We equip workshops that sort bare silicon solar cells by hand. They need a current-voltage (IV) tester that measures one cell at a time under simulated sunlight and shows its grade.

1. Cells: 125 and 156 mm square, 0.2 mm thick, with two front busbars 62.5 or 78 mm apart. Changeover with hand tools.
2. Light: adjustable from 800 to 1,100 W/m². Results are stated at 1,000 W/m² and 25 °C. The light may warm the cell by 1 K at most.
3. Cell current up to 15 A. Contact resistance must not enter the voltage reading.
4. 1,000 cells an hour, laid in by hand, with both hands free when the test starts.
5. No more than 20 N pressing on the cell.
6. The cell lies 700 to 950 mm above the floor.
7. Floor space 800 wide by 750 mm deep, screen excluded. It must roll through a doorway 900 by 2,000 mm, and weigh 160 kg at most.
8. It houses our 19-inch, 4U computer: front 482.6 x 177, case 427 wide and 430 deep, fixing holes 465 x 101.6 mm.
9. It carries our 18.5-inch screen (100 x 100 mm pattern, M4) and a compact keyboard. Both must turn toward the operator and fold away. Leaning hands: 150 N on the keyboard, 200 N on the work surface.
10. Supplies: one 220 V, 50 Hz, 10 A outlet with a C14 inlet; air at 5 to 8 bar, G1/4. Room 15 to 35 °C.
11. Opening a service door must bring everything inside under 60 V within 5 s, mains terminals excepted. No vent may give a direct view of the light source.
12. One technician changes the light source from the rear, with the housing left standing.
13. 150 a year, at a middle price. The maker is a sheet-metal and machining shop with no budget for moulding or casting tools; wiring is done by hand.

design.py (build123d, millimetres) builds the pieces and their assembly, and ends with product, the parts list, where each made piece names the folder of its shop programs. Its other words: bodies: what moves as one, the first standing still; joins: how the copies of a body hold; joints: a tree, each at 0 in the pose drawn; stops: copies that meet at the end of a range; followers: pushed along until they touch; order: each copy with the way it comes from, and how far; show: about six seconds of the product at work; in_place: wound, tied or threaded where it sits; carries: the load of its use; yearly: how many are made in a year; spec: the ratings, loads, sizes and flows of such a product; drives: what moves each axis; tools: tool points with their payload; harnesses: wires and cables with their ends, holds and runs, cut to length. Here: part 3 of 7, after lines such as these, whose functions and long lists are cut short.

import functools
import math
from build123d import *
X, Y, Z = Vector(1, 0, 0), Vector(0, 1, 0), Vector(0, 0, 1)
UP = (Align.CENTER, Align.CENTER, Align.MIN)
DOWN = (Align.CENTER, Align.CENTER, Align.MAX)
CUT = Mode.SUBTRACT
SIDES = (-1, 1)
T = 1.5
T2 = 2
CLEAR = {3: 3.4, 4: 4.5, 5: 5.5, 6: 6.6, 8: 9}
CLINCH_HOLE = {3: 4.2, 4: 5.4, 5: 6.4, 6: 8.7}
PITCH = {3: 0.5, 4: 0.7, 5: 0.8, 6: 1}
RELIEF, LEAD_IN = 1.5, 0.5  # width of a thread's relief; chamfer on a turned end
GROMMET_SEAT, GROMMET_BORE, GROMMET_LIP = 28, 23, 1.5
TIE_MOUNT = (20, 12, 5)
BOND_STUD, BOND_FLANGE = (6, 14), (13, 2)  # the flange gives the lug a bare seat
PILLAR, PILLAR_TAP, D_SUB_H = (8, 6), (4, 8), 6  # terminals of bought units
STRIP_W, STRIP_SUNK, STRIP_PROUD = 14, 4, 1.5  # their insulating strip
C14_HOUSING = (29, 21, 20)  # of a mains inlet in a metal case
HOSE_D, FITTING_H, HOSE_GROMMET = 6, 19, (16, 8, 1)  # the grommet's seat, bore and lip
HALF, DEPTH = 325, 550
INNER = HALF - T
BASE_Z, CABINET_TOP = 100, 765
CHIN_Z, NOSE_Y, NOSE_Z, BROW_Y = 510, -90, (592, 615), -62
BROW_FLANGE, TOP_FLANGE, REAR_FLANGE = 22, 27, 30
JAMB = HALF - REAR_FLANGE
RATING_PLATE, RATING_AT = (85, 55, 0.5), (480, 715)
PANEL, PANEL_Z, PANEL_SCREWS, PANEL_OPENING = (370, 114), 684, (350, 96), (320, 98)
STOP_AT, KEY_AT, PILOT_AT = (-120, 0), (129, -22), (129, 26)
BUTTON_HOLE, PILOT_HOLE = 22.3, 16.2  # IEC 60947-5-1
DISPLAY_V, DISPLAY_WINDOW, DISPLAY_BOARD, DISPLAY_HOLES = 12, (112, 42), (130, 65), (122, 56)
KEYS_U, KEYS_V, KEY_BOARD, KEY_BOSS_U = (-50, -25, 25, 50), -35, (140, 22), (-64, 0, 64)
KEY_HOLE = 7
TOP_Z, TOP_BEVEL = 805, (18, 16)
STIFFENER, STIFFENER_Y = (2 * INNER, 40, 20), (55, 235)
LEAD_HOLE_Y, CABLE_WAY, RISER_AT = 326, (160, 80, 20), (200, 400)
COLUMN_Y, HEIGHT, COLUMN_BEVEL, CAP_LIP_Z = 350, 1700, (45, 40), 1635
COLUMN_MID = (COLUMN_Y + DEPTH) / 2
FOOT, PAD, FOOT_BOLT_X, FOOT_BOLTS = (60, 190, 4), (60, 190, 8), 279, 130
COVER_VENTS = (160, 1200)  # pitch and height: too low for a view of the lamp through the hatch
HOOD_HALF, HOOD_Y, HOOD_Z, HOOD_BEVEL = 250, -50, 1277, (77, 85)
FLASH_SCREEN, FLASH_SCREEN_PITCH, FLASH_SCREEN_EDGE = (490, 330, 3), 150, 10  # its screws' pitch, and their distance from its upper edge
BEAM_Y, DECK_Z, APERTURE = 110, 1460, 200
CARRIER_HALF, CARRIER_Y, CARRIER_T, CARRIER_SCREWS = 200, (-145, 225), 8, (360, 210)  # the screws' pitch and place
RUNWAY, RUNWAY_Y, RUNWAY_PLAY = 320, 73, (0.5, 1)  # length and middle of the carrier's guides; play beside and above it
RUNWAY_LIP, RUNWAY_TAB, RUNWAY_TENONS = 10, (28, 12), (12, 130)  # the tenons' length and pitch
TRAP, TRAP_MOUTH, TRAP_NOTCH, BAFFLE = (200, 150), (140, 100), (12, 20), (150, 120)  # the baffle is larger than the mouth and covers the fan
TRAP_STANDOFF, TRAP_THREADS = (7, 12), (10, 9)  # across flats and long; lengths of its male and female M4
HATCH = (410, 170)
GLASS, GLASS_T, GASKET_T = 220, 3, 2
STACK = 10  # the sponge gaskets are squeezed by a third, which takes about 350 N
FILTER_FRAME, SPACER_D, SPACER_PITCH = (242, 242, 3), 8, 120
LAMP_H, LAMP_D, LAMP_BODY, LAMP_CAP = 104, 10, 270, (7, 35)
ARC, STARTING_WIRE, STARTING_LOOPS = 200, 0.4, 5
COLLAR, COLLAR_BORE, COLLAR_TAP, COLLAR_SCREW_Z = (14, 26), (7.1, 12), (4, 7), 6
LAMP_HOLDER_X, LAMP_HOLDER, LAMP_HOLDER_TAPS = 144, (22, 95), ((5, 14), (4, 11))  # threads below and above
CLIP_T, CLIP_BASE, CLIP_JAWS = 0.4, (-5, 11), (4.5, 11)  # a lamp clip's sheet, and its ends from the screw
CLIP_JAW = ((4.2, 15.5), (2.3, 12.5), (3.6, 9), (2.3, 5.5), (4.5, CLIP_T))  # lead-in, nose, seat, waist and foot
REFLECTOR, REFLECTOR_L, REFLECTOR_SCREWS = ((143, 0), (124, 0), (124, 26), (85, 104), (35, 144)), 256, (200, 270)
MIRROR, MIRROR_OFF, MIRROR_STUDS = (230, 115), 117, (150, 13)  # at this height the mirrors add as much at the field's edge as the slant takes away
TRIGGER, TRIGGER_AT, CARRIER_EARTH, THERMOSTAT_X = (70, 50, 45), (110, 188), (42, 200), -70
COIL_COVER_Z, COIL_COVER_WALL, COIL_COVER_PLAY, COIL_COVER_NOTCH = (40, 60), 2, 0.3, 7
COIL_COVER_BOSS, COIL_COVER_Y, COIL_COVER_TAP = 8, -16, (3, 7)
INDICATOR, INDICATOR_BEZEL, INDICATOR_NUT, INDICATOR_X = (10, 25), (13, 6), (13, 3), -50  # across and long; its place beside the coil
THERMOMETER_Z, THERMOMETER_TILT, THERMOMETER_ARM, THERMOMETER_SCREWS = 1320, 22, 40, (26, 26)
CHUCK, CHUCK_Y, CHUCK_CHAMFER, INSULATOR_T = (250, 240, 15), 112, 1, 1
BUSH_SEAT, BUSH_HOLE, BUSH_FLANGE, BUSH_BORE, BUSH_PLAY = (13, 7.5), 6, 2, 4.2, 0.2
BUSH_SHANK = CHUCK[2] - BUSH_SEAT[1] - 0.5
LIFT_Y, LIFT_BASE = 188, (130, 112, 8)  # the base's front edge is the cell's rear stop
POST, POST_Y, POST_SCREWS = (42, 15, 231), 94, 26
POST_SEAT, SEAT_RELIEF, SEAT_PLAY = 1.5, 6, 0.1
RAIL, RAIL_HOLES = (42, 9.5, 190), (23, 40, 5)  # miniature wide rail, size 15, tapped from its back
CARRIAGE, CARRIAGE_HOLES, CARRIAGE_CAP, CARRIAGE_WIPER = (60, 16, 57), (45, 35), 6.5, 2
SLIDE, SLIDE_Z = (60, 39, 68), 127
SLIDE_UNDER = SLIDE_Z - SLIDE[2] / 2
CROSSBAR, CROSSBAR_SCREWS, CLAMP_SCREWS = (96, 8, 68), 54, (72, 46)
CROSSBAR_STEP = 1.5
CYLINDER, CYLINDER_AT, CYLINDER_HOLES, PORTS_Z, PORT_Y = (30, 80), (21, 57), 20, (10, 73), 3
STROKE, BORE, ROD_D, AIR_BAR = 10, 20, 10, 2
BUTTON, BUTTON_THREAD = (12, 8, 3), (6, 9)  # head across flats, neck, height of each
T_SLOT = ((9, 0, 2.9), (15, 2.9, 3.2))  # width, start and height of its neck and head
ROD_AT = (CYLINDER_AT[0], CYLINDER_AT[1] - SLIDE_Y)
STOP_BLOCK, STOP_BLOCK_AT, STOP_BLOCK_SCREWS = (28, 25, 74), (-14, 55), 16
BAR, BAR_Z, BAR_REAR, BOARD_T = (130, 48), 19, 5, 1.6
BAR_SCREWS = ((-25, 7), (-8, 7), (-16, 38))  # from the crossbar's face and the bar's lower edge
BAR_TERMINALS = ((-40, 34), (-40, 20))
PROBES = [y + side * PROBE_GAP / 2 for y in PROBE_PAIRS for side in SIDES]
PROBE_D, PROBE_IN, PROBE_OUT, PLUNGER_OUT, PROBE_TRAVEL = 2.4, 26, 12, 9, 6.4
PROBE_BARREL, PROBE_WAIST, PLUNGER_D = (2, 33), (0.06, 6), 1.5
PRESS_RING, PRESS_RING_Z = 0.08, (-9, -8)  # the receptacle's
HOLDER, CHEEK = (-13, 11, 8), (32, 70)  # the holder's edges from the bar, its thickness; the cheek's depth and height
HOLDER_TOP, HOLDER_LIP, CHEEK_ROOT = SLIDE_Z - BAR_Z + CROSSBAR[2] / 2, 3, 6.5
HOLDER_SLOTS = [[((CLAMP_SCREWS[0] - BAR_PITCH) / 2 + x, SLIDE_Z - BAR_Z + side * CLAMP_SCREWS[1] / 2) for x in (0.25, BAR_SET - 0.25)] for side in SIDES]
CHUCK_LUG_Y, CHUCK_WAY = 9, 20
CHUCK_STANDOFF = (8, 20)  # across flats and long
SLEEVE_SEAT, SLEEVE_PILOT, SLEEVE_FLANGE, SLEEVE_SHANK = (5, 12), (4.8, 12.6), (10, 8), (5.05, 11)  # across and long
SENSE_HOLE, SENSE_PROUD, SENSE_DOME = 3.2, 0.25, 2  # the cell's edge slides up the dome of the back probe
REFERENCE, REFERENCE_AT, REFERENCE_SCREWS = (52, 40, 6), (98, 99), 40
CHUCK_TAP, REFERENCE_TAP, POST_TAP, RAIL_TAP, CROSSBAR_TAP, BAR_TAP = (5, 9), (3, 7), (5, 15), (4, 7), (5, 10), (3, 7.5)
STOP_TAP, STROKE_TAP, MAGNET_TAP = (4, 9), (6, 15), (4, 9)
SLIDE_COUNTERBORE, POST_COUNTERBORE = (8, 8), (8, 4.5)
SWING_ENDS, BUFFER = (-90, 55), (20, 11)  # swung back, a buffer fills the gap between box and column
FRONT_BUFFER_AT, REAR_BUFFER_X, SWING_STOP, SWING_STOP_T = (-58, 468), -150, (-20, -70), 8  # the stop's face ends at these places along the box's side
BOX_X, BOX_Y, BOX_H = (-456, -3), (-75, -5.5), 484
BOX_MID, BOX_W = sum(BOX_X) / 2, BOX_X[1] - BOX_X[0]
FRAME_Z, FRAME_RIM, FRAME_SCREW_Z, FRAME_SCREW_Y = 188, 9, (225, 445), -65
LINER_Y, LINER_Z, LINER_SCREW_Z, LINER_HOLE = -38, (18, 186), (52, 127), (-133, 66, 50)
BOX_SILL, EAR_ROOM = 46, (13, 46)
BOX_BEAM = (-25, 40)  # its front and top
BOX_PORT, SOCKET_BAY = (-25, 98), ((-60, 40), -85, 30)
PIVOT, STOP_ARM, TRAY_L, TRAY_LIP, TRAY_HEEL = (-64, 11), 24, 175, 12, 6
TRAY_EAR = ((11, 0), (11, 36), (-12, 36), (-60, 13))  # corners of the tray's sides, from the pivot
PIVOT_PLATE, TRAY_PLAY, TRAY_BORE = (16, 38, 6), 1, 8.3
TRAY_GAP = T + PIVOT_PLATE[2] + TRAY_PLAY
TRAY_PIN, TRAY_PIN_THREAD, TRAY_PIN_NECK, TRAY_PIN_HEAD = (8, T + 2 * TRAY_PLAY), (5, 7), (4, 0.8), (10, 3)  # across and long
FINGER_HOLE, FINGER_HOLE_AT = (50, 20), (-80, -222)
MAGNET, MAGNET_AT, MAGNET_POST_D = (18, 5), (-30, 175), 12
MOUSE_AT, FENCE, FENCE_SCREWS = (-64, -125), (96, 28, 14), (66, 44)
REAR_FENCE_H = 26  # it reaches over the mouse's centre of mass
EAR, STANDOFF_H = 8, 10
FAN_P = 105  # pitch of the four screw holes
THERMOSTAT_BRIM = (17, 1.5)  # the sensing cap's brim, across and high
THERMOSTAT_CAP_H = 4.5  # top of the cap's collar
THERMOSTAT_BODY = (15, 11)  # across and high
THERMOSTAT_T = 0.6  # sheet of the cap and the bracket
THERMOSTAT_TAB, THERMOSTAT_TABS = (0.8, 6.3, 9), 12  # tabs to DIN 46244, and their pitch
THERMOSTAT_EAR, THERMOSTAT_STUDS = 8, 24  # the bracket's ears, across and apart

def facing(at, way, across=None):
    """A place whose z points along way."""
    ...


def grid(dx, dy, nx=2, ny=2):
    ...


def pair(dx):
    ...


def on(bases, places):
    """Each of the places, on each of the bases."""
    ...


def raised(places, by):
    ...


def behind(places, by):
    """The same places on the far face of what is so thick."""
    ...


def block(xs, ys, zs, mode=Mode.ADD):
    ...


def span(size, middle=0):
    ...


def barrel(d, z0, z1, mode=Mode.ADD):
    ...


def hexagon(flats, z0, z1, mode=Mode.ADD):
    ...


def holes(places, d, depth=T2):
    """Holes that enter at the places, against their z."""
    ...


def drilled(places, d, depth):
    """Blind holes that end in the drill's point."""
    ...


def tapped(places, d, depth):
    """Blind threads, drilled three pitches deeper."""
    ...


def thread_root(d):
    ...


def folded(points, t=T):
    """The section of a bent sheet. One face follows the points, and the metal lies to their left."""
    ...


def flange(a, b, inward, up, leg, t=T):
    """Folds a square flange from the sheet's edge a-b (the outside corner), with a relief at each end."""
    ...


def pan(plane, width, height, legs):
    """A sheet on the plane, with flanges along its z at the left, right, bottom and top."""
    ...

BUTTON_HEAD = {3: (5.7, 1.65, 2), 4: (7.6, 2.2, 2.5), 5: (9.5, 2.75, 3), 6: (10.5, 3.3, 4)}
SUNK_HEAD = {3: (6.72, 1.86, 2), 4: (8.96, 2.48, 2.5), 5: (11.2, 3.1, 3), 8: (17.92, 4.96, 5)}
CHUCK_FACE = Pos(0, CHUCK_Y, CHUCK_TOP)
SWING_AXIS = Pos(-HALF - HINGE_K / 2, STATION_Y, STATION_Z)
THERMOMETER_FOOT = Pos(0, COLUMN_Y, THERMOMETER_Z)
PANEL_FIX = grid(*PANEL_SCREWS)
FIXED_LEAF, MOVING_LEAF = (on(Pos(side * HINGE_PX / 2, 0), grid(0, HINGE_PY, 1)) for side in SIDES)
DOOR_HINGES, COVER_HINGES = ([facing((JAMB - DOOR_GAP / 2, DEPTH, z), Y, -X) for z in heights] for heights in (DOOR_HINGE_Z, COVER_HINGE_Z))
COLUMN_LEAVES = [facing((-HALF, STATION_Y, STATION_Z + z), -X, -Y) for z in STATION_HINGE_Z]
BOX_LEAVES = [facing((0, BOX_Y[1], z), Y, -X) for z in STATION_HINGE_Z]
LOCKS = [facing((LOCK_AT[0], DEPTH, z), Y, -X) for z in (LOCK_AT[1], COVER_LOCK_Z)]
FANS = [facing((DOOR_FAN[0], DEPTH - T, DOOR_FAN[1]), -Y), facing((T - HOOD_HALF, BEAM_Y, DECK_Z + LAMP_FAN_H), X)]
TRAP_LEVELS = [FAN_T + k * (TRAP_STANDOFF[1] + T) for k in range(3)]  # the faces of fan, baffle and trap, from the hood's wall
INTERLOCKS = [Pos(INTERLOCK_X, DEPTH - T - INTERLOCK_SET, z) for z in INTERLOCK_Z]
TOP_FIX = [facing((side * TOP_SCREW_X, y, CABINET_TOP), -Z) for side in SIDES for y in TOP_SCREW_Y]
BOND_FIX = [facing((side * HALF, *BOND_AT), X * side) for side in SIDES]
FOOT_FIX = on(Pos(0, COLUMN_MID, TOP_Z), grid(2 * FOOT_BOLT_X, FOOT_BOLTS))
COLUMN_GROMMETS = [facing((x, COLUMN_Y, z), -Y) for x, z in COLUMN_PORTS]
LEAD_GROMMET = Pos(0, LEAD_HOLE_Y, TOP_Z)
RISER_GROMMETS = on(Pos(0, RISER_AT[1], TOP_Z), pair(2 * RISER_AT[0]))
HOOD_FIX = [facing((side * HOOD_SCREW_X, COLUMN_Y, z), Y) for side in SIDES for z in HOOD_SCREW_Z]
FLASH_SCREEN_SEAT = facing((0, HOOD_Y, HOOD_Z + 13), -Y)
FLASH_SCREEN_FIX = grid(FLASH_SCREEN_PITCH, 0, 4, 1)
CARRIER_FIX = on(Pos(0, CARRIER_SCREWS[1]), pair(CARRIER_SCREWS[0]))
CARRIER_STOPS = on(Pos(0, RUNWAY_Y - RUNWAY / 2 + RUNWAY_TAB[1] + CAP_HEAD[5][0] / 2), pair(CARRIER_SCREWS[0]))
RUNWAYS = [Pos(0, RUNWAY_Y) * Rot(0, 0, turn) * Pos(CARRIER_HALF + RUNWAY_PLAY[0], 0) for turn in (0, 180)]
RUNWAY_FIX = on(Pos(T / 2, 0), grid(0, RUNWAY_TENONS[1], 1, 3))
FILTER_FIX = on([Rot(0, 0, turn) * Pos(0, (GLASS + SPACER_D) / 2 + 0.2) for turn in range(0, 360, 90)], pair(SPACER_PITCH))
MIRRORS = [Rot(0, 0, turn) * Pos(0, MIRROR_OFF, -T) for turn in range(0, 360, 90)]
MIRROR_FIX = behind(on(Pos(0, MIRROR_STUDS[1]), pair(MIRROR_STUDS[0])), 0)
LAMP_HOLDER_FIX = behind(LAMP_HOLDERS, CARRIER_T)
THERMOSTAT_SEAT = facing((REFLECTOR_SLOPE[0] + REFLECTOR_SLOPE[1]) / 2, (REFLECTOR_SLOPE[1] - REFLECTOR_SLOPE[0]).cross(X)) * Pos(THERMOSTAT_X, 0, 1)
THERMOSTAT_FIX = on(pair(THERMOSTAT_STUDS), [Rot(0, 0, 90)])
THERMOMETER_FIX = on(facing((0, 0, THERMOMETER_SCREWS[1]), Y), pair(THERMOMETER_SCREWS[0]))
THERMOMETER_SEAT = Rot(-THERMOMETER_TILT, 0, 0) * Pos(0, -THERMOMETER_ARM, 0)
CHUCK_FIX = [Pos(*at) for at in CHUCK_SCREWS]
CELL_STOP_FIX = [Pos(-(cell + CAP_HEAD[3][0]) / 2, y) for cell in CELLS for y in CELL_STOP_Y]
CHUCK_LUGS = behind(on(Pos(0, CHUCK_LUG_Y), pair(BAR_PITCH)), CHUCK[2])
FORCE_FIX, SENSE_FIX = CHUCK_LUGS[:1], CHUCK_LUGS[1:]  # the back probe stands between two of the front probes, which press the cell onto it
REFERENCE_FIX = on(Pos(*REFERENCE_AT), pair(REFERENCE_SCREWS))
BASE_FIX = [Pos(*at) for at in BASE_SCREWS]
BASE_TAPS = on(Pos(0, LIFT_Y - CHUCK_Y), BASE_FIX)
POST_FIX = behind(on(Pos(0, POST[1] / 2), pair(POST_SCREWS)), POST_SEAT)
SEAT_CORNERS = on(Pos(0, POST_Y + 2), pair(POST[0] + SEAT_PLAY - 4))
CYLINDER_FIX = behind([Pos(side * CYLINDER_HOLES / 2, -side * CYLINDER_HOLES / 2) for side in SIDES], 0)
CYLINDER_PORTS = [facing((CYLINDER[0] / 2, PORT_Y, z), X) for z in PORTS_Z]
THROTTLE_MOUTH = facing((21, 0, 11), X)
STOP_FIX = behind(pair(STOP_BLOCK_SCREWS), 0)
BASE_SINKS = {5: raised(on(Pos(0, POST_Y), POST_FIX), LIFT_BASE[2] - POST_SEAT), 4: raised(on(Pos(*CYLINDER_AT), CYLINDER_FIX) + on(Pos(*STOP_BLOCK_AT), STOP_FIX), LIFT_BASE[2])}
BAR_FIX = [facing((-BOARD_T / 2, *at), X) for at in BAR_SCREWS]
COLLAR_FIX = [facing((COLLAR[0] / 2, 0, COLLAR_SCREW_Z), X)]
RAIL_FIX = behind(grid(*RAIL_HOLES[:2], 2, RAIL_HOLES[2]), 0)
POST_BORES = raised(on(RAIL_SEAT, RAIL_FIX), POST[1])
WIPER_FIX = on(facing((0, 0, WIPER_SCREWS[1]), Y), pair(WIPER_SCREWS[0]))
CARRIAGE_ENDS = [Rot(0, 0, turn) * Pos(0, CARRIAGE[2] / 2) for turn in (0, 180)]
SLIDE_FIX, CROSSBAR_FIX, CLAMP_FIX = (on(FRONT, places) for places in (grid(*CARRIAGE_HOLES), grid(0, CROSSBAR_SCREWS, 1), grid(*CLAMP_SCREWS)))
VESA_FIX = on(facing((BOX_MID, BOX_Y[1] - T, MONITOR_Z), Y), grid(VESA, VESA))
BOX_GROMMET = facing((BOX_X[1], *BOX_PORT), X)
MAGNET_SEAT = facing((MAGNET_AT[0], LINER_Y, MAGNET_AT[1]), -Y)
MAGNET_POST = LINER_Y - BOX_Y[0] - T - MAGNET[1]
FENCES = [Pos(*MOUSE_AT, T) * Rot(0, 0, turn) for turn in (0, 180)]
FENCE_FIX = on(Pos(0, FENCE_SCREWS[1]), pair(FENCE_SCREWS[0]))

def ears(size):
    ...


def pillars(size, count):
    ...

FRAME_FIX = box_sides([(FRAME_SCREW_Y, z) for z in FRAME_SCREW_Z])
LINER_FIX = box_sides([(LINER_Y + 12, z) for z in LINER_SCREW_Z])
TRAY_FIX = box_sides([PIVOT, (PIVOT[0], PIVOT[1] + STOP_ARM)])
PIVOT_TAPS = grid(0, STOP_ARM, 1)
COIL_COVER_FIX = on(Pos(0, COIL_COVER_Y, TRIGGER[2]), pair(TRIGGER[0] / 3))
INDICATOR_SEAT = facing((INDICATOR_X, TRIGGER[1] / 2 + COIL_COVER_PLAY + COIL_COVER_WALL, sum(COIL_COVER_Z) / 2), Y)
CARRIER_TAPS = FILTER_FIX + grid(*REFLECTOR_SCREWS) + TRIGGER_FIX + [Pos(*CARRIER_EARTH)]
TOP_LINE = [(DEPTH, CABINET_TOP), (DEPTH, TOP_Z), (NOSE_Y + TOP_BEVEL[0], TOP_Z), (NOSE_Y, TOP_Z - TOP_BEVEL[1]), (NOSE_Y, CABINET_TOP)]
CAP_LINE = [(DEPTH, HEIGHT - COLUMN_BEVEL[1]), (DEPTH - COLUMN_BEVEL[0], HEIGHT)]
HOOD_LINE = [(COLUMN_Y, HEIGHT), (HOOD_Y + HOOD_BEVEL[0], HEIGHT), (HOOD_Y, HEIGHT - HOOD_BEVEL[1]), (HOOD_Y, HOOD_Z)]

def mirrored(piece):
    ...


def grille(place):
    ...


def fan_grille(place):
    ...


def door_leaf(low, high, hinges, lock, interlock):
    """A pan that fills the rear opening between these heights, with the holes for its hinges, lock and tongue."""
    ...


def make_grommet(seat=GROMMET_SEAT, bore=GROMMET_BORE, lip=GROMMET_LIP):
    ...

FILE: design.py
def make_hose_grommet():
    return make_grommet(*HOSE_GROMMET)


def make_edge_strip():
    rim = RectangleRounded(*CABLE_WAY)
    lip, bore = (offset(rim, side * GROMMET_LIP) for side in (1, -1))
    with BuildPart() as strip:
        for start in (0, -T - GROMMET_LIP):
            extrude(Pos(0, 0, start) * lip, GROMMET_LIP)
        extrude(rim, -T)
        extrude(bore, T + GROMMET_LIP, both=True, mode=CUT)
    return strip.part


def make_bond_stud():
    with BuildPart() as stud:
        for d, height in (BOND_STUD, BOND_FLANGE):
            barrel(d, 0, height)
    return stud.part


def make_tie_mount():
    length, width, height = TIE_MOUNT
    with BuildPart() as mount:
        Box(length, width, 1.5, align=UP)
        Box(6, width - 2, height, align=UP)
        block(span(6), span(5.5), (1.5, height - 1.5), CUT)
    return mount.part


def make_rating_plate():
    with BuildPart() as plate:
        with BuildSketch():
            RectangleRounded(*RATING_PLATE[:2], 3)
        extrude(amount=RATING_PLATE[2])
    return plate.part


def make_control_plate():
    with BuildPart() as plate:
        with BuildSketch():
            RectangleRounded(*PANEL, 8)
            with Locations((0, DISPLAY_V)):
                Rectangle(*DISPLAY_WINDOW, mode=CUT)
        extrude(amount=-T2)
        holes(PANEL_FIX, CLEAR[4])
        holes([Pos(*STOP_AT), Pos(*KEY_AT)], BUTTON_HOLE)
        holes([Pos(*PILOT_AT)], PILOT_HOLE)
        holes([Pos(u, KEYS_V) for u in KEYS_U], KEY_HOLE)
    return plate.part


# Worktop, column and hood

def make_worktop():
    with BuildPart() as top:
        extrude(Plane.YZ * folded([*TOP_LINE, (BROW_Y + 5, CABINET_TOP)]), INNER, both=True)
        under_chuck = Pos(0, CHUCK_Y, TOP_Z)
        holes(on(under_chuck, CHUCK_FIX), CLINCH_HOLE[4])
        holes(raised(on(CHUCK_FACE, CHUCK_LUGS), INSULATOR_T + T), CHUCK_WAY)  # the chuck's terminals
        holes([LEAD_GROMMET, *RISER_GROMMETS], GROMMET_SEAT)
        holes(FOOT_FIX, CLEAR[8])
        with BuildSketch(Plane.XY.offset(TOP_Z)):  # cables and cooling air pass into the column
            with Locations((0, COLUMN_MID)):
                RectangleRounded(*CABLE_WAY)
        extrude(amount=-T, mode=CUT)
    return top.part


def make_right_cheek():
    with BuildPart() as cheek:
        with BuildSketch(Plane.YZ.offset(INNER)):
            Polygon(*TOP_LINE, align=None)
        extrude(amount=T)
        flange((HALF, BROW_Y + BROW_FLANGE + 1, CABINET_TOP), (HALF, DEPTH - 4, CABINET_TOP), Z, -X, TOP_FLANGE)
        holes(TOP_FIX, CLINCH_HOLE[6])
        holes(BOND_FIX, CLINCH_HOLE[4])
    return cheek.part


def make_left_cheek():
    return mirrored(make_right_cheek())


def make_stiffener():
    length, width, height = STIFFENER
    with BuildPart() as channel:
        extrude(Plane.YZ * folded([(width / 2, -height), (width / 2, 0), (-width / 2, 0), (-width / 2, -height)]), length / 2, both=True)
    return channel.part


def foot_plate(size, hole):
    wall = INNER - FOOT_BOLT_X
    with BuildPart() as plate:
        block((wall - size[0], wall), span(size[1]), (-size[2], 0))
        holes(grid(0, FOOT_BOLTS, 1), hole, size[2])
    return plate.part


def make_worktop_pad():
    return foot_plate(PAD, 8)


def make_column_foot():
    return foot_plate(FOOT, CLEAR[8])


def make_column():
    section = [(-JAMB, DEPTH), (-HALF, DEPTH), (-HALF, COLUMN_Y), (HALF, COLUMN_Y), (HALF, DEPTH), (JAMB, DEPTH)]
    with BuildPart() as column:
        extrude(Plane.XY.offset(TOP_Z) * folded(section), HEIGHT - TOP_Z, dir=Z)
        block(span(2 * HALF), (DEPTH - 2.5 * T, DEPTH), (CAP_LIP_Z, HEIGHT), CUT)  # the flanges end under the cap's lip
        for side in SIDES:
            block((side * INNER, side * HALF), (DEPTH - 2.5 * T, DEPTH), (CAP_LIP_Z + T2, HEIGHT))
        with BuildSketch(Plane.YZ):
            Polygon(*CAP_LINE, (DEPTH, HEIGHT), align=None)
        extrude(amount=HALF, both=True, mode=CUT)
        with BuildSketch(Plane.XZ.offset(-COLUMN_Y)):  # the lamp carrier slides out through here
            with Locations((0, DECK_Z - 5 + HATCH[1] / 2)):
                RectangleRounded(*HATCH, 4)
        extrude(amount=-T, mode=CUT)
        holes(raised(HOOD_FIX, T), CLEAR[6])
        holes(on(COLUMN_LEAVES + COVER_HINGES, FIXED_LEAF), CLINCH_HOLE[4])
        holes(raised(on(THERMOMETER_FOOT, THERMOMETER_FIX), T), CLEAR[4])
        holes(COLUMN_GROMMETS, GROMMET_SEAT)
    return column.part


def make_column_cap():
    with BuildPart() as cap:
        extrude(Plane.YZ * folded([(DEPTH, CAP_LIP_Z), *CAP_LINE, (COLUMN_Y + T, HEIGHT)]), INNER, both=True)
        chamfer(cap.edges().filter_by(Axis.Z).group_by(Axis.Y)[0], T)
    return cap.part


def make_column_cover():  # it swings aside for a lamp change, and stays earthed
    with BuildPart() as cover:
        door_leaf(TOP_Z + FOOT[2], CAP_LIP_Z, COVER_HINGES, LOCKS[1], INTERLOCKS[1])
        for vent in on(facing((0, DEPTH, COVER_VENTS[1]), Y), pair(COVER_VENTS[0])):  # the lamp's air leaves here
            grille(vent)
    return cover.part


def make_hood_shell():
    with BuildPart() as shell:
        extrude(Plane.YZ * folded([*HOOD_LINE, (HOOD_Y + 15, HOOD_Z)]), HOOD_HALF - T, both=True)
        holes(on(FLASH_SCREEN_SEAT, FLASH_SCREEN_FIX), CLINCH_HOLE[4])
    return shell.part


def make_flash_screen():
    """It hangs between the operator's eyes and the lit cell."""
    width, height, thick = FLASH_SCREEN
    with BuildPart() as screen:
        with BuildSketch():
            with Locations((0, FLASH_SCREEN_EDGE - height / 2)):
                RectangleRounded(width, height, 8)
        extrude(amount=thick)
        holes(raised(FLASH_SCREEN_FIX, thick), CLEAR[4], thick)
    return screen.part


def make_right_hood_side():
    with BuildPart() as side:
        with BuildSketch(Plane.YZ.offset(HOOD_HALF - T)):
            Polygon(*HOOD_LINE, (COLUMN_Y, HOOD_Z), align=None)
        extrude(amount=T)
        flange((HOOD_HALF, COLUMN_Y, HOOD_Z + 4), (HOOD_HALF, COLUMN_Y, HEIGHT - T2), -Y, -X, REAR_FLANGE)
        flange((HOOD_HALF, HOOD_Y + 16, HOOD_Z), (HOOD_HALF, COLUMN_Y - 4, HOOD_Z), Z, -X, 15)
        holes(HOOD_FIX, CLINCH_HOLE[6])
    return side.part


def make_left_hood_side():
    with BuildPart() as side:
        mirror(make_right_hood_side(), about=Plane.YZ)
        fan_grille(FANS[1])
    return side.part


def make_hood_deck():
    front, rear = HOOD_Y + T - BEAM_Y, COLUMN_Y - 4 - BEAM_Y
    with BuildPart() as deck:
        pan(Plane(facing((0, (front + rear) / 2, 0), -Z)), 2 * (HOOD_HALF - T), rear - front, (18, 18, 0, 18))
        with BuildSketch():
            RectangleRounded(APERTURE + 10, APERTURE + 10, 5)
        extrude(amount=-T, mode=CUT)
        holes(CARRIER_FIX, CLINCH_HOLE[5])
        with Locations(*on(RUNWAYS, RUNWAY_FIX)):
            Box(T + 0.2, RUNWAY_TENONS[0] + 0.2, T, align=DOWN, mode=CUT)
        holes(on(MIRRORS, MIRROR_FIX), 4)
    return deck.part


def make_carrier_guide():
    """Its lip holds the carrier down. The carrier's stop screw meets one tab at home and the other when it is drawn out."""
    (reach, tab), height = RUNWAY_TAB, CARRIER_T + RUNWAY_PLAY[1]
    with BuildPart() as guide:
        extrude(Plane.XZ * folded([(-reach, height), (0, height), (0, 0)]), RUNWAY / 2, both=True)
        block((-reach, -RUNWAY_LIP), span(RUNWAY - 2 * tab), (height, height + T), CUT)
        with Locations(*RUNWAY_FIX):  # they place it in the deck for welding
            Box(T, RUNWAY_TENONS[0], T, align=DOWN)
    return guide.part


# Optics

def make_light_baffle():
    """It stands between the arc and the fan."""
    with BuildPart() as baffle:
        with BuildSketch():
            RectangleRounded(*BAFFLE, 4)
        extrude(amount=-T)
        holes(grid(FAN_P, FAN_P), CLEAR[4])
    return baffle.part


def make_light_trap():
    """It gathers the air that comes round the baffle, and aims it into the reflector."""
    width, depth = TRAP_NOTCH
    with BuildPart() as trap:
        pan(Plane(facing((0, 0, 0), -Z)), *TRAP, [TRAP_LEVELS[2] - 1] * 4)
        with BuildSketch():
            SlotOverall(*TRAP_MOUTH)
        extrude(amount=-T, mode=CUT)
        holes(grid(FAN_P, FAN_P), CLEAR[4])
        with BuildSketch(Plane.YZ.offset(TRAP[0] / 2)), Locations((0, -TRAP_LEVELS[2])):  # for the fan's lead
            SlotOverall(2 * depth, width, rotation=90)
        extrude(amount=-T, mode=CUT)
    return trap.part


def make_trap_standoff():
    (flats, length), (male, female) = TRAP_STANDOFF, TRAP_THREADS
    with BuildPart() as standoff:
        hexagon(flats, 0, length)
        barrel(4, -male, 0)
        holes([Pos(0, 0, length)], 4, female)
    return standoff.part


def make_lamp_carrier():
    with BuildPart() as carrier:
        with BuildSketch():
            with Locations((0, sum(CARRIER_Y) / 2)):
                RectangleRounded(2 * CARRIER_HALF, CARRIER_Y[1] - CARRIER_Y[0], 6)
            RectangleRounded(APERTURE, APERTURE, 5, mode=CUT)
            with Locations((-40, CARRIER_Y[1] - 28)):  # hand hold
                SlotOverall(100, 26, mode=CUT)
        extrude(amount=-CARRIER_T)
        holes(CARRIER_FIX, CLEAR[6], CARRIER_T)  # wide enough for the play in the guides
        holes(CARRIER_STOPS, 5, CARRIER_T)
        with Locations(*LAMP_HOLDER_FIX):
            CounterSinkHole(CLEAR[5] / 2, SUNK_HEAD[5][0] / 2, counter_sink_angle=90)
        holes(CARRIER_TAPS, 4, CARRIER_T)
    return carrier.part


def make_filter_gasket():
    with BuildPart() as gasket:
        with BuildSketch():
            Rectangle(GLASS, GLASS)
            RectangleRounded(APERTURE, APERTURE, 5, mode=CUT)
        extrude(amount=GASKET_T)
    return gasket.part


def make_diffuser():
    with BuildPart() as glass:
        Box(GLASS, GLASS, GLASS_T, align=UP)
    return glass.part


def make_spectrum_filter():
    return make_diffuser()


def make_filter_spacer():
    with BuildPart() as spacer:
        barrel(SPACER_D, 0, STACK)
        Hole(4.3 / 2)
    return spacer.part


def make_filter_frame():
    with BuildPart() as frame:
        with BuildSketch():
            RectangleRounded(*FILTER_FRAME[:2], 4)
            RectangleRounded(APERTURE, APERTURE, 5, mode=CUT)
        extrude(amount=-FILTER_FRAME[2])
        holes(FILTER_FIX, CLEAR[4], FILTER_FRAME[2])
    return frame.part


def make_lamp_holder():
    """An insulating pillar: the 15 kV trigger pulse has its whole height to creep."""
    d, height = LAMP_HOLDER
    with BuildPart() as holder:
        barrel(d, 0, height)
        for place, tap in zip((Rot(180, 0, 0), Pos(0, 0, height)), LAMP_HOLDER_TAPS):
            tapped([place], *tap)
    return holder.part


def make_lamp_clip():
    """The lamp's cap snaps in from above, and slides in the jaws as the lamp warms."""
    section = folded([*CLIP_JAW, *[(-y, z) for y, z in CLIP_JAW[::-1]]], CLIP_T)
    with BuildPart() as clip:
        extrude(Plane.YZ.offset(CLIP_JAWS[0]) * section, CLIP_JAWS[1] - CLIP_JAWS[0], dir=X)
        block(CLIP_BASE, span(BUTTON_HEAD[4][0]), (0, CLIP_T))
        Hole(CLEAR[4] / 2)
    return clip.part


def make_flash_lamp():
    with BuildPart() as tube:
        barrel(LAMP_D, *span(LAMP_BODY))
        Hole(LAMP_CAP[0] / 2)
    return tube.part


def make_starting_wire():
    """Tied to the cathode's cap, it lies on the tube as far as the anode's tip, so that the trigger pulse stands across the quartz wall."""
    radius = STARTING_WIRE / 2
    tube, cap, root = LAMP_D / 2 + radius, LAMP_CAP[0] / 2 + radius, -LAMP_BODY / 2 - radius
    with BuildPart() as wire:
        with BuildLine(Plane.YZ) as spine:
            FilletPolyline((cap + radius / 2, root - radius / 2), (tube + radius, root - radius / 2), (tube + radius, ARC / 2 + 1), radius=2 * radius)
        with BuildSketch(Plane(spine.line @ 0, z_dir=spine.line % 0)):
            Circle(radius)
        sweep()
        with Locations([(0, 0, ARC * (k / (STARTING_LOOPS - 1) - 0.5)) for k in range(STARTING_LOOPS)]):  # a hitch at each
            Torus(tube, radius)
        with Locations((0, 0, root)):
            Torus(cap, radius)
    return wire.part


def make_lamp_electrode():
    with BuildPart() as electrode:
        barrel(LAMP_CAP[0], -15, LAMP_CAP[1])
        barrel(4, (ARC - LAMP_BODY) / 2, -15)
        chamfer(electrode.edges().sort_by(Axis.Z)[0], 1.5)
    return electrode.part


def make_lamp_collar():
    """It grips the lamp's cap with a set screw, and takes the cable's lug on its end."""
    with BuildPart() as collar:
        barrel(COLLAR[0], 0, COLLAR[1])
        drilled(behind([Location()], 0), *COLLAR_BORE)
        holes(COLLAR_FIX, 3, COLLAR[0] / 2)
        tapped([Pos(0, 0, COLLAR[1])], *COLLAR_TAP)
    return collar.part


def make_reflector():
    with BuildPart() as reflector:
        extrude(Plane.YZ * folded([(-y, z) for y, z in REFLECTOR] + list(REFLECTOR[::-1]), 1), REFLECTOR_L / 2, both=True)
        holes(raised(grid(*REFLECTOR_SCREWS), 1), CLEAR[4])
        holes(on(THERMOSTAT_SEAT, THERMOSTAT_FIX), 3)
    return reflector.part


def make_thermostat_cap():
    with BuildPart() as cap:
        barrel(THERMOSTAT_BRIM[0], 0, THERMOSTAT_BRIM[1])
        barrel(THERMOSTAT_BODY[0], 0, THERMOSTAT_CAP_H)
        barrel(THERMOSTAT_BODY[0] - 2 * THERMOSTAT_T, THERMOSTAT_T, THERMOSTAT_CAP_H, CUT)
    return cap.part


def make_thermostat_body():
    across, height = THERMOSTAT_BODY
    with BuildPart() as body:
        barrel(across - 2 * THERMOSTAT_T, THERMOSTAT_T, THERMOSTAT_CAP_H)
        barrel(across, THERMOSTAT_CAP_H, height)
        block(span(1.6), span(across - 2), span(3, height))  # rib between the tabs
    return body.part


def make_thermostat_tabs():
    thick, width, height = THERMOSTAT_TAB
    roots = [Rot(0, 0, turn) * Pos(THERMOSTAT_TABS / 2, 0, THERMOSTAT_BODY[1]) for turn in (0, 180)]
    with BuildPart() as tabs:
        with Locations(*roots):
            Box(thick, width, height, align=UP)
            block((thick / 2 - 5, 0), span(width), (0, thick))
            with Locations((-2.6, 0)):
                barrel(3, 0, 1.5)  # rivet
        chamfer(tabs.edges().group_by(Axis.Z)[-1].filter_by(Axis.X), 1)
        holes(on(roots, [facing((1, 0, height - 4), X)]), 1.8)  # the receptacle snaps into this hole
    return tabs.part


def make_thermostat_bracket():
    brim, height = THERMOSTAT_BRIM
    with BuildPart() as bracket:
        with BuildSketch():
            Circle(brim / 2 + 1.5)
            with Locations(*THERMOSTAT_FIX):
                Circle(THERMOSTAT_EAR / 2)
            make_hull()
        extrude(amount=THERMOSTAT_T)
        barrel(brim + 2 * THERMOSTAT_T, 0, height + THERMOSTAT_T)
        barrel(brim, 0, height, CUT)
        Hole(THERMOSTAT_BODY[0] / 2 + 0.1)
        holes(raised(THERMOSTAT_FIX, THERMOSTAT_T), CLEAR[3])
    return bracket.part


def make_tunnel_mirror():
    with BuildPart() as panel:
        extrude(Plane.YZ * folded([(24, 0), (0, 0), (0, -MIRROR[1])], 1), MIRROR[0] / 2, both=True)
        holes(raised(MIRROR_FIX, 1), CLEAR[4])
    return panel.part


def eared_case(size):
    """A bought unit's case, with a fixing ear at each end."""
    Box(*size, align=UP)
    Box(size[0] + 4 * EAR, min(size[1], 40), T2, align=UP)
    holes(raised(ears(size), T2), CLEAR[4])


def strip_body(size, poles, mode=Mode.ADD):
    length, _, height = size
    block(span(length - length / poles + STRIP_W), span(STRIP_W), (height - STRIP_SUNK, height + STRIP_PROUD), mode)


def terminal_strip(size, poles):
    """A row of screw terminals on an insulating strip, let into the top of such a case."""
    strip_body(size, poles)
    with Locations(*pillars(size, poles)):
        barrel(PILLAR[0], -PILLAR[1], 0)
    holes(pillars(size, poles), *PILLAR_TAP)


def inlet_housing(place, mode=Mode.ADD):
    with Locations(place):
        Box(*C14_HOUSING, align=DOWN, mode=mode)


def appliance_inlet(place):
    """IEC 60320 C14, sunk in a unit's face."""
    with BuildSketch(Plane(place)) as mouth:
        Polygon((-12.6, -8.6), (12.6, -8.6), (12.6, 3.6), (7.6, 8.6), (-7.6, 8.6), (-12.6, 3.6), align=None)
    extrude(mouth.sketch, -17, mode=CUT)
    with Locations(*on(place, [Pos(x, y, -17) for x, y in ((-7, -2), (0, 2), (7, -2))])):
        Box(2, 4, 15, align=UP)


def d_socket(place, width):
    """The shell of a D-sub socket, IEC 60807-3."""
    with BuildSketch(Plane(place)) as shell:
        Trapezoid(width + 1.4, 8.3, 80)
        fillet(shell.vertices(), 2.4)
    extrude(shell.sketch, D_SUB_H)

def make_trigger_transformer():
    with BuildPart() as unit:
        eared_case(TRIGGER)
        terminal_strip(TRIGGER, 3)
        holes(COIL_COVER_FIX, *COIL_COVER_TAP)
    return unit.part


def make_coil_cover():
    """It shuts in the coil's terminals, and holds the charge indicator toward the hatch."""
    (low, high), wall = COIL_COVER_Z, COIL_COVER_WALL
    length, width = (size + 2 * COIL_COVER_PLAY for size in TRIGGER[:2])
    with BuildPart() as cover:
        block(span(length + 2 * wall), span(width + 2 * wall), COIL_COVER_Z)
        fillet(cover.edges().filter_by(Axis.Z), wall)
        block((INDICATOR_X - INDICATOR[0], 0), (width / 2, width / 2 + wall), COIL_COVER_Z)
        block(span(length), span(width), (low, high - wall), CUT)
        with GridLocations(TRIGGER[0] / 3, 0, 3, 1):  # the wires pass both walls
            block(span(COIL_COVER_NOTCH), span(2 * width), (low, high - wall), CUT)
        with Locations(*COIL_COVER_FIX):
            barrel(COIL_COVER_BOSS, 0, high - TRIGGER[2])
            barrel(CLEAR[3], 0, high - TRIGGER[2], CUT)
        holes([INDICATOR_SEAT], INDICATOR[0] + COIL_COVER_PLAY, wall)
    return cover.part


def make_charge_indicator():
    with BuildPart() as neon:
        barrel(INDICATOR_BEZEL[0], 0, INDICATOR_BEZEL[1])
        fillet(neon.edges().sort_by(Axis.Z)[-1], 4)
        barrel(INDICATOR[0], -INDICATOR[1], 0)
    return neon.part


def make_indicator_nut():
    return panel_nut(INDICATOR[0], *INDICATOR_NUT)


def make_thermometer_bracket():
    tip = (THERMOMETER_SEAT * Pos(0, -18)).position
    with BuildPart() as bracket:
        extrude(Plane.YZ * folded([(tip.Y, tip.Z), (0, 0), (0, THERMOMETER_SCREWS[1] + 10)], T2), 21, both=True)
        holes(raised([THERMOMETER_SEAT], T2), 18.5)
        holes(THERMOMETER_FIX, CLINCH_HOLE[4])
    return bracket.part


def make_thermometer():
    with BuildPart() as sensor:
        barrel(18, -45, 35)
        barrel(12, -45, -41, CUT)  # lens
        barrel(8, 35, 43)
    return sensor.part


def panel_nut(d, flats, height):
    with BuildPart() as nut:
        hexagon(flats, 0, height)
        Hole(d / 2)
    return nut.part


def make_thermometer_nut():
    return panel_nut(18, 24, 4)


# Chuck and lift

def make_chuck():
    with BuildPart() as chuck:
        Box(*CHUCK, align=DOWN)
        chamfer(chuck.edges().group_by(Axis.Z)[-1], CHUCK_CHAMFER)
        with Locations(*CHUCK_FIX):
            CounterBoreHole(BUSH_HOLE / 2, BUSH_SEAT[0] / 2, BUSH_SEAT[1])
        tapped(BASE_TAPS, *CHUCK_TAP)
        tapped(REFERENCE_FIX + CELL_STOP_FIX, *REFERENCE_TAP)
        tapped(FORCE_FIX, *CHUCK_TAP)
        holes(SENSE_FIX, *SLEEVE_SEAT)  # the cell's back is sensed by an insulated probe that carries no current
        drilled(SENSE_FIX, *SLEEVE_PILOT)
        holes(SENSE_FIX, SENSE_HOLE, CHUCK[2])
    return chuck.part


def make_chuck_insulator():
    with BuildPart() as sheet:
        Box(CHUCK[0] - 4, CHUCK[1] - 4, INSULATOR_T, align=DOWN)
        holes(CHUCK_FIX, CLEAR[4])
        holes(behind(CHUCK_LUGS, CHUCK[2]), CHUCK_WAY - 4)
    return sheet.part


def make_chuck_bush():
    with BuildPart() as bush:
        barrel(BUSH_SEAT[0] - BUSH_PLAY, 0, BUSH_FLANGE)
        barrel(BUSH_HOLE - BUSH_PLAY, -BUSH_SHANK, 0)
        chamfer(bush.edges().sort_by(Axis.Z)[0], LEAD_IN)
        Hole(BUSH_BORE / 2)
    return bush.part


def make_chuck_standoff():
    flats, length = CHUCK_STANDOFF
    with BuildPart() as standoff:
        hexagon(flats, 0, length)
        barrel(5, -7, 0)
        holes([Pos(0, 0, length)], 5, 10)
    return standoff.part


def make_reference_cell():
    with BuildPart() as case:
        Box(*REFERENCE, align=UP)
        fillet(case.edges().filter_by(Axis.Z), 2)
        block(span(22), span(22), (REFERENCE[2] - 2, REFERENCE[2]), CUT)
        with Locations(*pair(REFERENCE_SCREWS)):
            Hole(CLEAR[3] / 2)
    return case.part


def make_reference_window():
    with BuildPart() as window:
        block(span(22), span(22), (REFERENCE[2] - 2, REFERENCE[2] - 0.5))
    return window.part


def make_lift_base():
    width, depth, thick = LIFT_BASE
    with BuildPart() as base:
        block(span(width), (0, depth), (-thick, 0))
        block(span(POST[0] + SEAT_PLAY), (POST_Y, depth), (-POST_SEAT, 0), CUT)  # this seat squares the post to the cell's stop
        holes(SEAT_CORNERS, SEAT_RELIEF, POST_SEAT)
        holes(BASE_FIX, CLEAR[5], thick)
        for d, places in BASE_SINKS.items():
            with Locations(*places):
                CounterSinkHole(CLEAR[d] / 2, SUNK_HEAD[d][0] / 2, counter_sink_angle=90)
    return base.part


def make_lift_post():
    with BuildPart() as post:
        block(span(POST[0]), (0, POST[1]), (-POST_SEAT, POST[2]))
        tapped(POST_FIX, *POST_TAP)
        with Locations(*POST_BORES):
            CounterBoreHole(CLEAR[4] / 2, POST_COUNTERBORE[0] / 2, POST_COUNTERBORE[1])
    return post.part


def rail_section(play):
    half, high = RAIL[0] / 2 + play, RAIL[1] + play
    right = [(half, 0), (half, 4.5), (half - 1.2, 5.7), (half - 1.2, 6.5), (half, 7.7), (half, high)]
    with BuildSketch(Plane.XZ) as section:
        Polygon(*right, *[(-x, z) for x, z in right[::-1]], align=None)
    return section.sketch


def make_guide_rail():
    with BuildPart() as rail:
        extrude(rail_section(0), RAIL[2] / 2, both=True)
        holes(RAIL_FIX, *RAIL_TAP)
    return rail.part


def make_carriage():
    with BuildPart() as carriage:
        block(span(CARRIAGE[0]), span(CARRIAGE[2]), (3.4, CARRIAGE[1]))
        extrude(rail_section(0.05), CARRIAGE[2], both=True, mode=CUT)
        holes(raised(grid(*CARRIAGE_HOLES), CARRIAGE[1]), 4, 4.5)
        holes(on(CARRIAGE_ENDS, WIPER_FIX), 3, 5)
    return carriage.part


def carriage_end(length):
    with BuildPart() as end:
        block(span(CARRIAGE[0] - 1), (0, length), (3.4, CARRIAGE[1] - 0.5))
        extrude(rail_section(0.15), length, both=True, mode=CUT)
        holes(raised(WIPER_FIX, length), CLEAR[3], length)
    return end.part


def make_carriage_cap():
    return carriage_end(CARRIAGE_CAP)


def make_carriage_wiper():
    return carriage_end(CARRIAGE_WIPER)


def make_slide_block():
    with BuildPart() as slide:
        block(span(SLIDE[0]), (0, SLIDE[1]), span(SLIDE[2]))
        with Locations(*SLIDE_FIX):
            CounterBoreHole(CLEAR[4] / 2, SLIDE_COUNTERBORE[0] / 2, SLIDE_COUNTERBORE[1])
        tapped(CROSSBAR_FIX, *CROSSBAR_TAP)
        for width, start, height in T_SLOT:  # the rod's button floats in it
            with BuildSketch(Plane.XY.offset(start - SLIDE[2] / 2)):
                SlotCenterPoint((SLIDE[0], ROD_AT[1]), ROD_AT, width)
            extrude(amount=height, mode=CUT)
    return slide.part


def make_crossbar():
    width, thick, height = CROSSBAR
    with BuildPart() as bar:
        block(span(width), (0, thick + CROSSBAR_STEP), span(height))
        block(span(SLIDE[0] + SEAT_PLAY), (thick, thick + CROSSBAR_STEP), span(height), CUT)  # it straddles the slide block, and so lies level
        holes(CROSSBAR_FIX, CLEAR[5], thick)
        holes(CLAMP_FIX, 4, thick + CROSSBAR_STEP)
    return bar.part


def make_right_holder():
    inside, outside, thick = HOLDER
    with BuildPart() as holder:
        block((inside, outside), (-thick, 0), (BAR[1] + 1, HOLDER_TOP))
        block((inside, outside), (-thick, HOLDER_LIP), (HOLDER_TOP, HOLDER_TOP + HOLDER_LIP))  # this lip rides on the crossbar and keeps the bar upright
        with BuildSketch(Plane.YZ.offset(inside)) as cheek:
            Polygon((0, 0), (0, HOLDER_TOP), (-thick, HOLDER_TOP), (-thick, CHEEK[1]), (-CHEEK[0], CHEEK[1]), (-CHEEK[0], 0), align=None)
            fillet(cheek.vertices().sort_by_distance((-thick, CHEEK[1], 0))[0], CHEEK_ROOT)
        extrude(amount=-inside - BOARD_T / 2)
        with BuildSketch(Plane.XZ):
            for first, last in HOLDER_SLOTS:
                SlotCenterPoint((Vector(first) + Vector(last)) / 2, last, CLEAR[4])
        extrude(amount=thick, mode=CUT)
        tapped(BAR_FIX, *BAR_TAP)
    return holder.part


def make_left_holder():
    return mirrored(make_right_holder())


def make_probe_bar():
    with BuildPart() as board:
        with BuildSketch():
            with Locations((BAR_REAR - BAR[0] / 2, BAR[1] / 2)):
                RectangleRounded(*BAR, 3)
            with Locations(*[(y, 0) for y in PROBES]):  # each pair is a current probe and a sense probe
                SlotOverall(2 * PROBE_IN + PROBE_D, PROBE_D, rotation=90, mode=CUT)
            with Locations(*BAR_SCREWS, *BAR_TERMINALS):
                Circle(3.2 / 2, mode=CUT)
        extrude(amount=BOARD_T)
    return board.part


def make_probe_receptacle():
    """It stays in the bar; a worn probe pulls out of its waist."""
    (d, length), (pinch, waist) = PROBE_BARREL, PROBE_WAIST
    with BuildPart() as tube:
        barrel(PROBE_D, 1 - PROBE_OUT, PROBE_IN)
        barrel(PROBE_D + PRESS_RING, *PRESS_RING_Z)
        barrel(d, -PROBE_OUT, length - PROBE_OUT - waist, CUT)
        barrel(d - pinch, -PROBE_OUT, length - PROBE_OUT, CUT)
    return tube.part


def make_probe_barrel():
    d, length = PROBE_BARREL
    with BuildPart() as tube:
        barrel(d, -PROBE_OUT, length - PROBE_OUT)
        barrel(PLUNGER_D + 0.06, -PROBE_OUT, length - PROBE_OUT - 1, CUT)
    return tube.part


def make_probe_plunger():
    with BuildPart() as plunger:
        barrel(PROBE_D - 0.2, -PROBE_OUT - PLUNGER_OUT, -PROBE_OUT - PROBE_TRAVEL)
        chamfer(plunger.edges().sort_by(Axis.Z)[0], 0.5)
        barrel(PLUNGER_D, -PROBE_OUT - PROBE_TRAVEL, 0)
    return plunger.part


def make_sense_sleeve():
    with BuildPart() as sleeve:
        barrel(SLEEVE_FLANGE[0], 0, SLEEVE_FLANGE[1])
        barrel(SLEEVE_SHANK[0], -SLEEVE_SHANK[1], 0)
        chamfer(sleeve.edges().sort_by(Axis.Z)[0], LEAD_IN)
        Hole(PROBE_D / 2)
    return sleeve.part


def make_sense_receptacle():  # it is pressed in until the tip stands at its height
    return make_probe_receptacle()


def make_sense_barrel():
    return make_probe_barrel()


def make_sense_plunger():
    tip = -PROBE_OUT - PLUNGER_OUT
    with BuildPart() as plunger:
        barrel(PROBE_D - 0.2, tip - 1, -PROBE_OUT - PROBE_TRAVEL)
        with Locations((0, 0, tip + SENSE_DOME)):
            Sphere(SENSE_DOME, mode=Mode.INTERSECT)
        barrel(PLUNGER_D, -PROBE_OUT - PROBE_TRAVEL, 0)
    return plunger.part


def make_lift_cylinder():
    side, length = CYLINDER
    with BuildPart() as body:
        Box(side, side, length, align=UP)
        chamfer(body.edges().filter_by(Axis.Z), 1.5)
        barrel(ROD_D + 0.1, 15, length, CUT)
        holes(CYLINDER_FIX, 4, 9)
        holes(CYLINDER_PORTS, 5, 4.5)
        block(span(4), (side / 2 - 4, side / 2), (0, length), CUT)  # groove for the reed switch
    return body.part


def make_cylinder_rod():
    with BuildPart() as rod:
        barrel(ROD_D, 30, SLIDE_UNDER)
        holes([Pos(0, 0, SLIDE_UNDER)], 6, 12)
    return rod.part


def make_throttle():
    with BuildPart() as throttle:
        barrel(5, -4, 0)
        hexagon(8, 0, 4)
        barrel(10, 4, 18)
        hexagon(7, 18, 20)  # lock nut
        barrel(3, 20, 23)
        barrel(6, 23, 26)  # needle's knob
        with Locations(THROTTLE_MOUTH):
            barrel(11, -21, -2.5)
            barrel(9, -2.5, 0)
            barrel(HOSE_D + 0.2, -15, 0, CUT)
    return throttle.part


def make_reed_switch():
    with BuildPart() as switch:
        block(span(4), (CYLINDER[0] / 2 - 4, CYLINDER[0] / 2), (18, 42))
    return switch.part


def shoulder_screw(thread, relief, shoulder, head):
    """Each of its four steps is given across and long."""
    with BuildPart() as screw:
        barrel(thread[0], -thread[1], -relief[1])
        chamfer(screw.edges().sort_by(Axis.Z)[0], 0.7 * PITCH[thread[0]])
        barrel(relief[0], -relief[1], 0)
        barrel(shoulder[0], 0, shoulder[1])
        hexagon(head[0], shoulder[1], shoulder[1] + head[1])
    return screw.part


def make_rod_button():
    head, neck, high = BUTTON
    return shoulder_screw(BUTTON_THREAD, (thread_root(BUTTON_THREAD[0]), RELIEF), (neck, high), (head, high))


def make_stop_block():
    with BuildPart() as stop:
        Box(*STOP_BLOCK, align=UP)
        tapped(STOP_FIX, *STOP_TAP)
        tapped([Pos(0, 0, STOP_BLOCK[2])], *STROKE_TAP)
    return stop.part


# Monitor station

def make_monitor_box():
    depth = BOX_Y[1] - BOX_Y[0]
    with BuildPart() as box:
        pan(Plane(facing((BOX_MID, BOX_Y[1], BOX_H / 2), -Y)), BOX_W, BOX_H, (depth, depth, BOX_SILL, depth))
        for x in BOX_X:  # room for the tray's ears when it is shut
            block(span(2 * EAR_ROOM[0], x), (BOX_Y[0], BOX_BEAM[0]), (0, T), CUT)
        holes(raised(VESA_FIX, T), CLEAR[4])
        holes(on(BOX_LEAVES, MOVING_LEAF), CLINCH_HOLE[4])
        holes(FRAME_FIX + LINER_FIX, CLEAR[3])
        holes(TRAY_FIX, CLEAR[5])
        holes([BOX_GROMMET], GROMMET_SEAT)
    return box.part


def make_box_beam():  # with the box's back and sill it forms a tube, which keeps the box from twisting
    front, top = BOX_BEAM
    with BuildPart() as beam:
        extrude(Plane.YZ * folded([(BOX_Y[1] - T, top), (front, top), (front, T)]), BOX_W / 2 - T, both=True)
        chamfer(beam.edges().filter_by(Axis.Z).group_by(Axis.Y)[-1], T)
    return beam.part


def make_pivot_plate():
    with BuildPart() as plate:
        Box(*PIVOT_PLATE, align=DOWN)
        fillet(plate.edges().filter_by(Axis.Z), 2)
        holes(PIVOT_TAPS, TRAY_PIN_THREAD[0], PIVOT_PLATE[2])
    return plate.part


def make_monitor_frame():
    width, height = BOX_W - 2 * T, BOX_H - T - FRAME_Z
    face = Plane(facing((BOX_MID, BOX_Y[0], FRAME_Z + height / 2), Y, -X))
    with BuildPart() as frame:
        pan(face, width, height, [18] * 4)
        with BuildSketch(face):
            RectangleRounded(width - 2 * FRAME_RIM, height - 2 * FRAME_RIM, 1)
        extrude(amount=T, mode=CUT)
        holes(raised(FRAME_FIX, -T), CLINCH_HOLE[3])
    return frame.part


def make_box_liner():
    left, right = BOX_X[0] + T, BOX_X[1] - T
    with BuildPart() as liner:
        section = folded([(left, LINER_Y + 20), (left, LINER_Y), (right, LINER_Y), (right, LINER_Y + 20)])
        extrude(Plane.XY.offset(LINER_Z[0]) * section, LINER_Z[1] - LINER_Z[0], dir=Z)
        block((right - 5, right), (LINER_Y, 0), span(GROMMET_SEAT + 8, BOX_PORT[1]), CUT)  # round the grommet
        for x in BOX_X:  # the tray's ears swing through here
            block(span(2 * EAR_ROOM[0], x), (LINER_Y, 0), (0, EAR_ROOM[1]), CUT)
        holes([facing((LINER_HOLE[0], LINER_Y, LINER_HOLE[1]), -Y)], LINER_HOLE[2])
        holes([MAGNET_SEAT], CLEAR[4])
        holes(raised(LINER_FIX, -T), CLINCH_HOLE[3])
    return liner.part


def make_keyboard_tray():
    left, right = BOX_X[0] + TRAY_GAP, BOX_X[1] - TRAY_GAP
    front, rear = PIVOT[0] - TRAY_L, PIVOT[0] + TRAY_HEEL
    toe, ear = front + 2.5 * T, [(PIVOT[0] + y, PIVOT[1] + z) for y, z in TRAY_EAR]
    seated = math.degrees((TRAY_BORE - TRAY_PIN[0]) / 2 / STOP_ARM)
    with BuildSketch() as side:
        Polygon((toe, 3 * T), (rear, 3 * T), *ear, (toe, TRAY_LIP), align=None)
        fillet([side.vertices().sort_by_distance((*corner, 0))[0] for corner in ear], 10)
        with Locations(PIVOT):
            Circle(TRAY_BORE / 2, mode=CUT)
        SlotArc(CenterArc(PIVOT, STOP_ARM, 90 + seated, 91), TRAY_BORE, mode=CUT)  # the open tray hangs on this slot's upper end
    with BuildPart() as tray:
        block((left, right), (front, rear), (0, T))
        flange((left + 2.5 * T, front, 0), (right - 2.5 * T, front, 0), Y, Z, TRAY_LIP)
        for x, inward in ((left, X), (right, -X)):
            flange((x, toe, 0), (x, rear, 0), inward, Z, 3 * T)
            extrude(Plane.YZ.offset(x) * side.sketch, T, dir=inward)
        holes(on(FENCES, FENCE_FIX), 3)
        with BuildSketch(), Locations(FINGER_HOLE_AT):
            SlotOverall(*FINGER_HOLE)
        extrude(amount=T, mode=CUT)
    return tray.part


def make_tray_pin():
    return shoulder_screw(TRAY_PIN_THREAD, TRAY_PIN_NECK, TRAY_PIN, TRAY_PIN_HEAD)


def make_mouse_fence(height=FENCE[2]):
    length, off, _ = FENCE
    with BuildPart() as fence:
        extrude(Plane.YZ * folded([(off, height), (off, 0), (FENCE_SCREWS[1] + 8, 0)]), length / 2, both=True)
        holes(raised(FENCE_FIX, T), CLEAR[3])
    return fence.part


def make_rear_mouse_fence():
    return make_mouse_fence(REAR_FENCE_H)


def make_swing_buffer():
    d, height = BUFFER
    with BuildPart() as buffer:
        Cone(d / 2, 0.4 * d, height, align=UP)
    return buffer.part


def make_swing_stop():  # it halts the box before the tray reaches the chuck
    box = SWING_AXIS * Rot(0, 0, SWING_ENDS[1])
    toe, tip = ((box * Pos(BOX_X[1] + BUFFER[1], y)).position for y in SWING_STOP)
    with BuildPart() as stop:
        with BuildSketch():
            Polygon((toe.X, COLUMN_Y), (toe.X, toe.Y), (tip.X, tip.Y), (tip.X, COLUMN_Y), align=None)
        extrude(amount=SWING_STOP_T / 2, both=True)
        fillet(stop.edges().filter_by(Axis.Z).sort_by(Axis.Y)[0], 2)
    return stop.part


def make_magnet_post():
    with BuildPart() as post:
        barrel(MAGNET_POST_D, 0, MAGNET_POST)
        tapped([Pos(0, 0, MAGNET_POST), Rot(180, 0, 0)], *MAGNET_TAP)
    return post.part
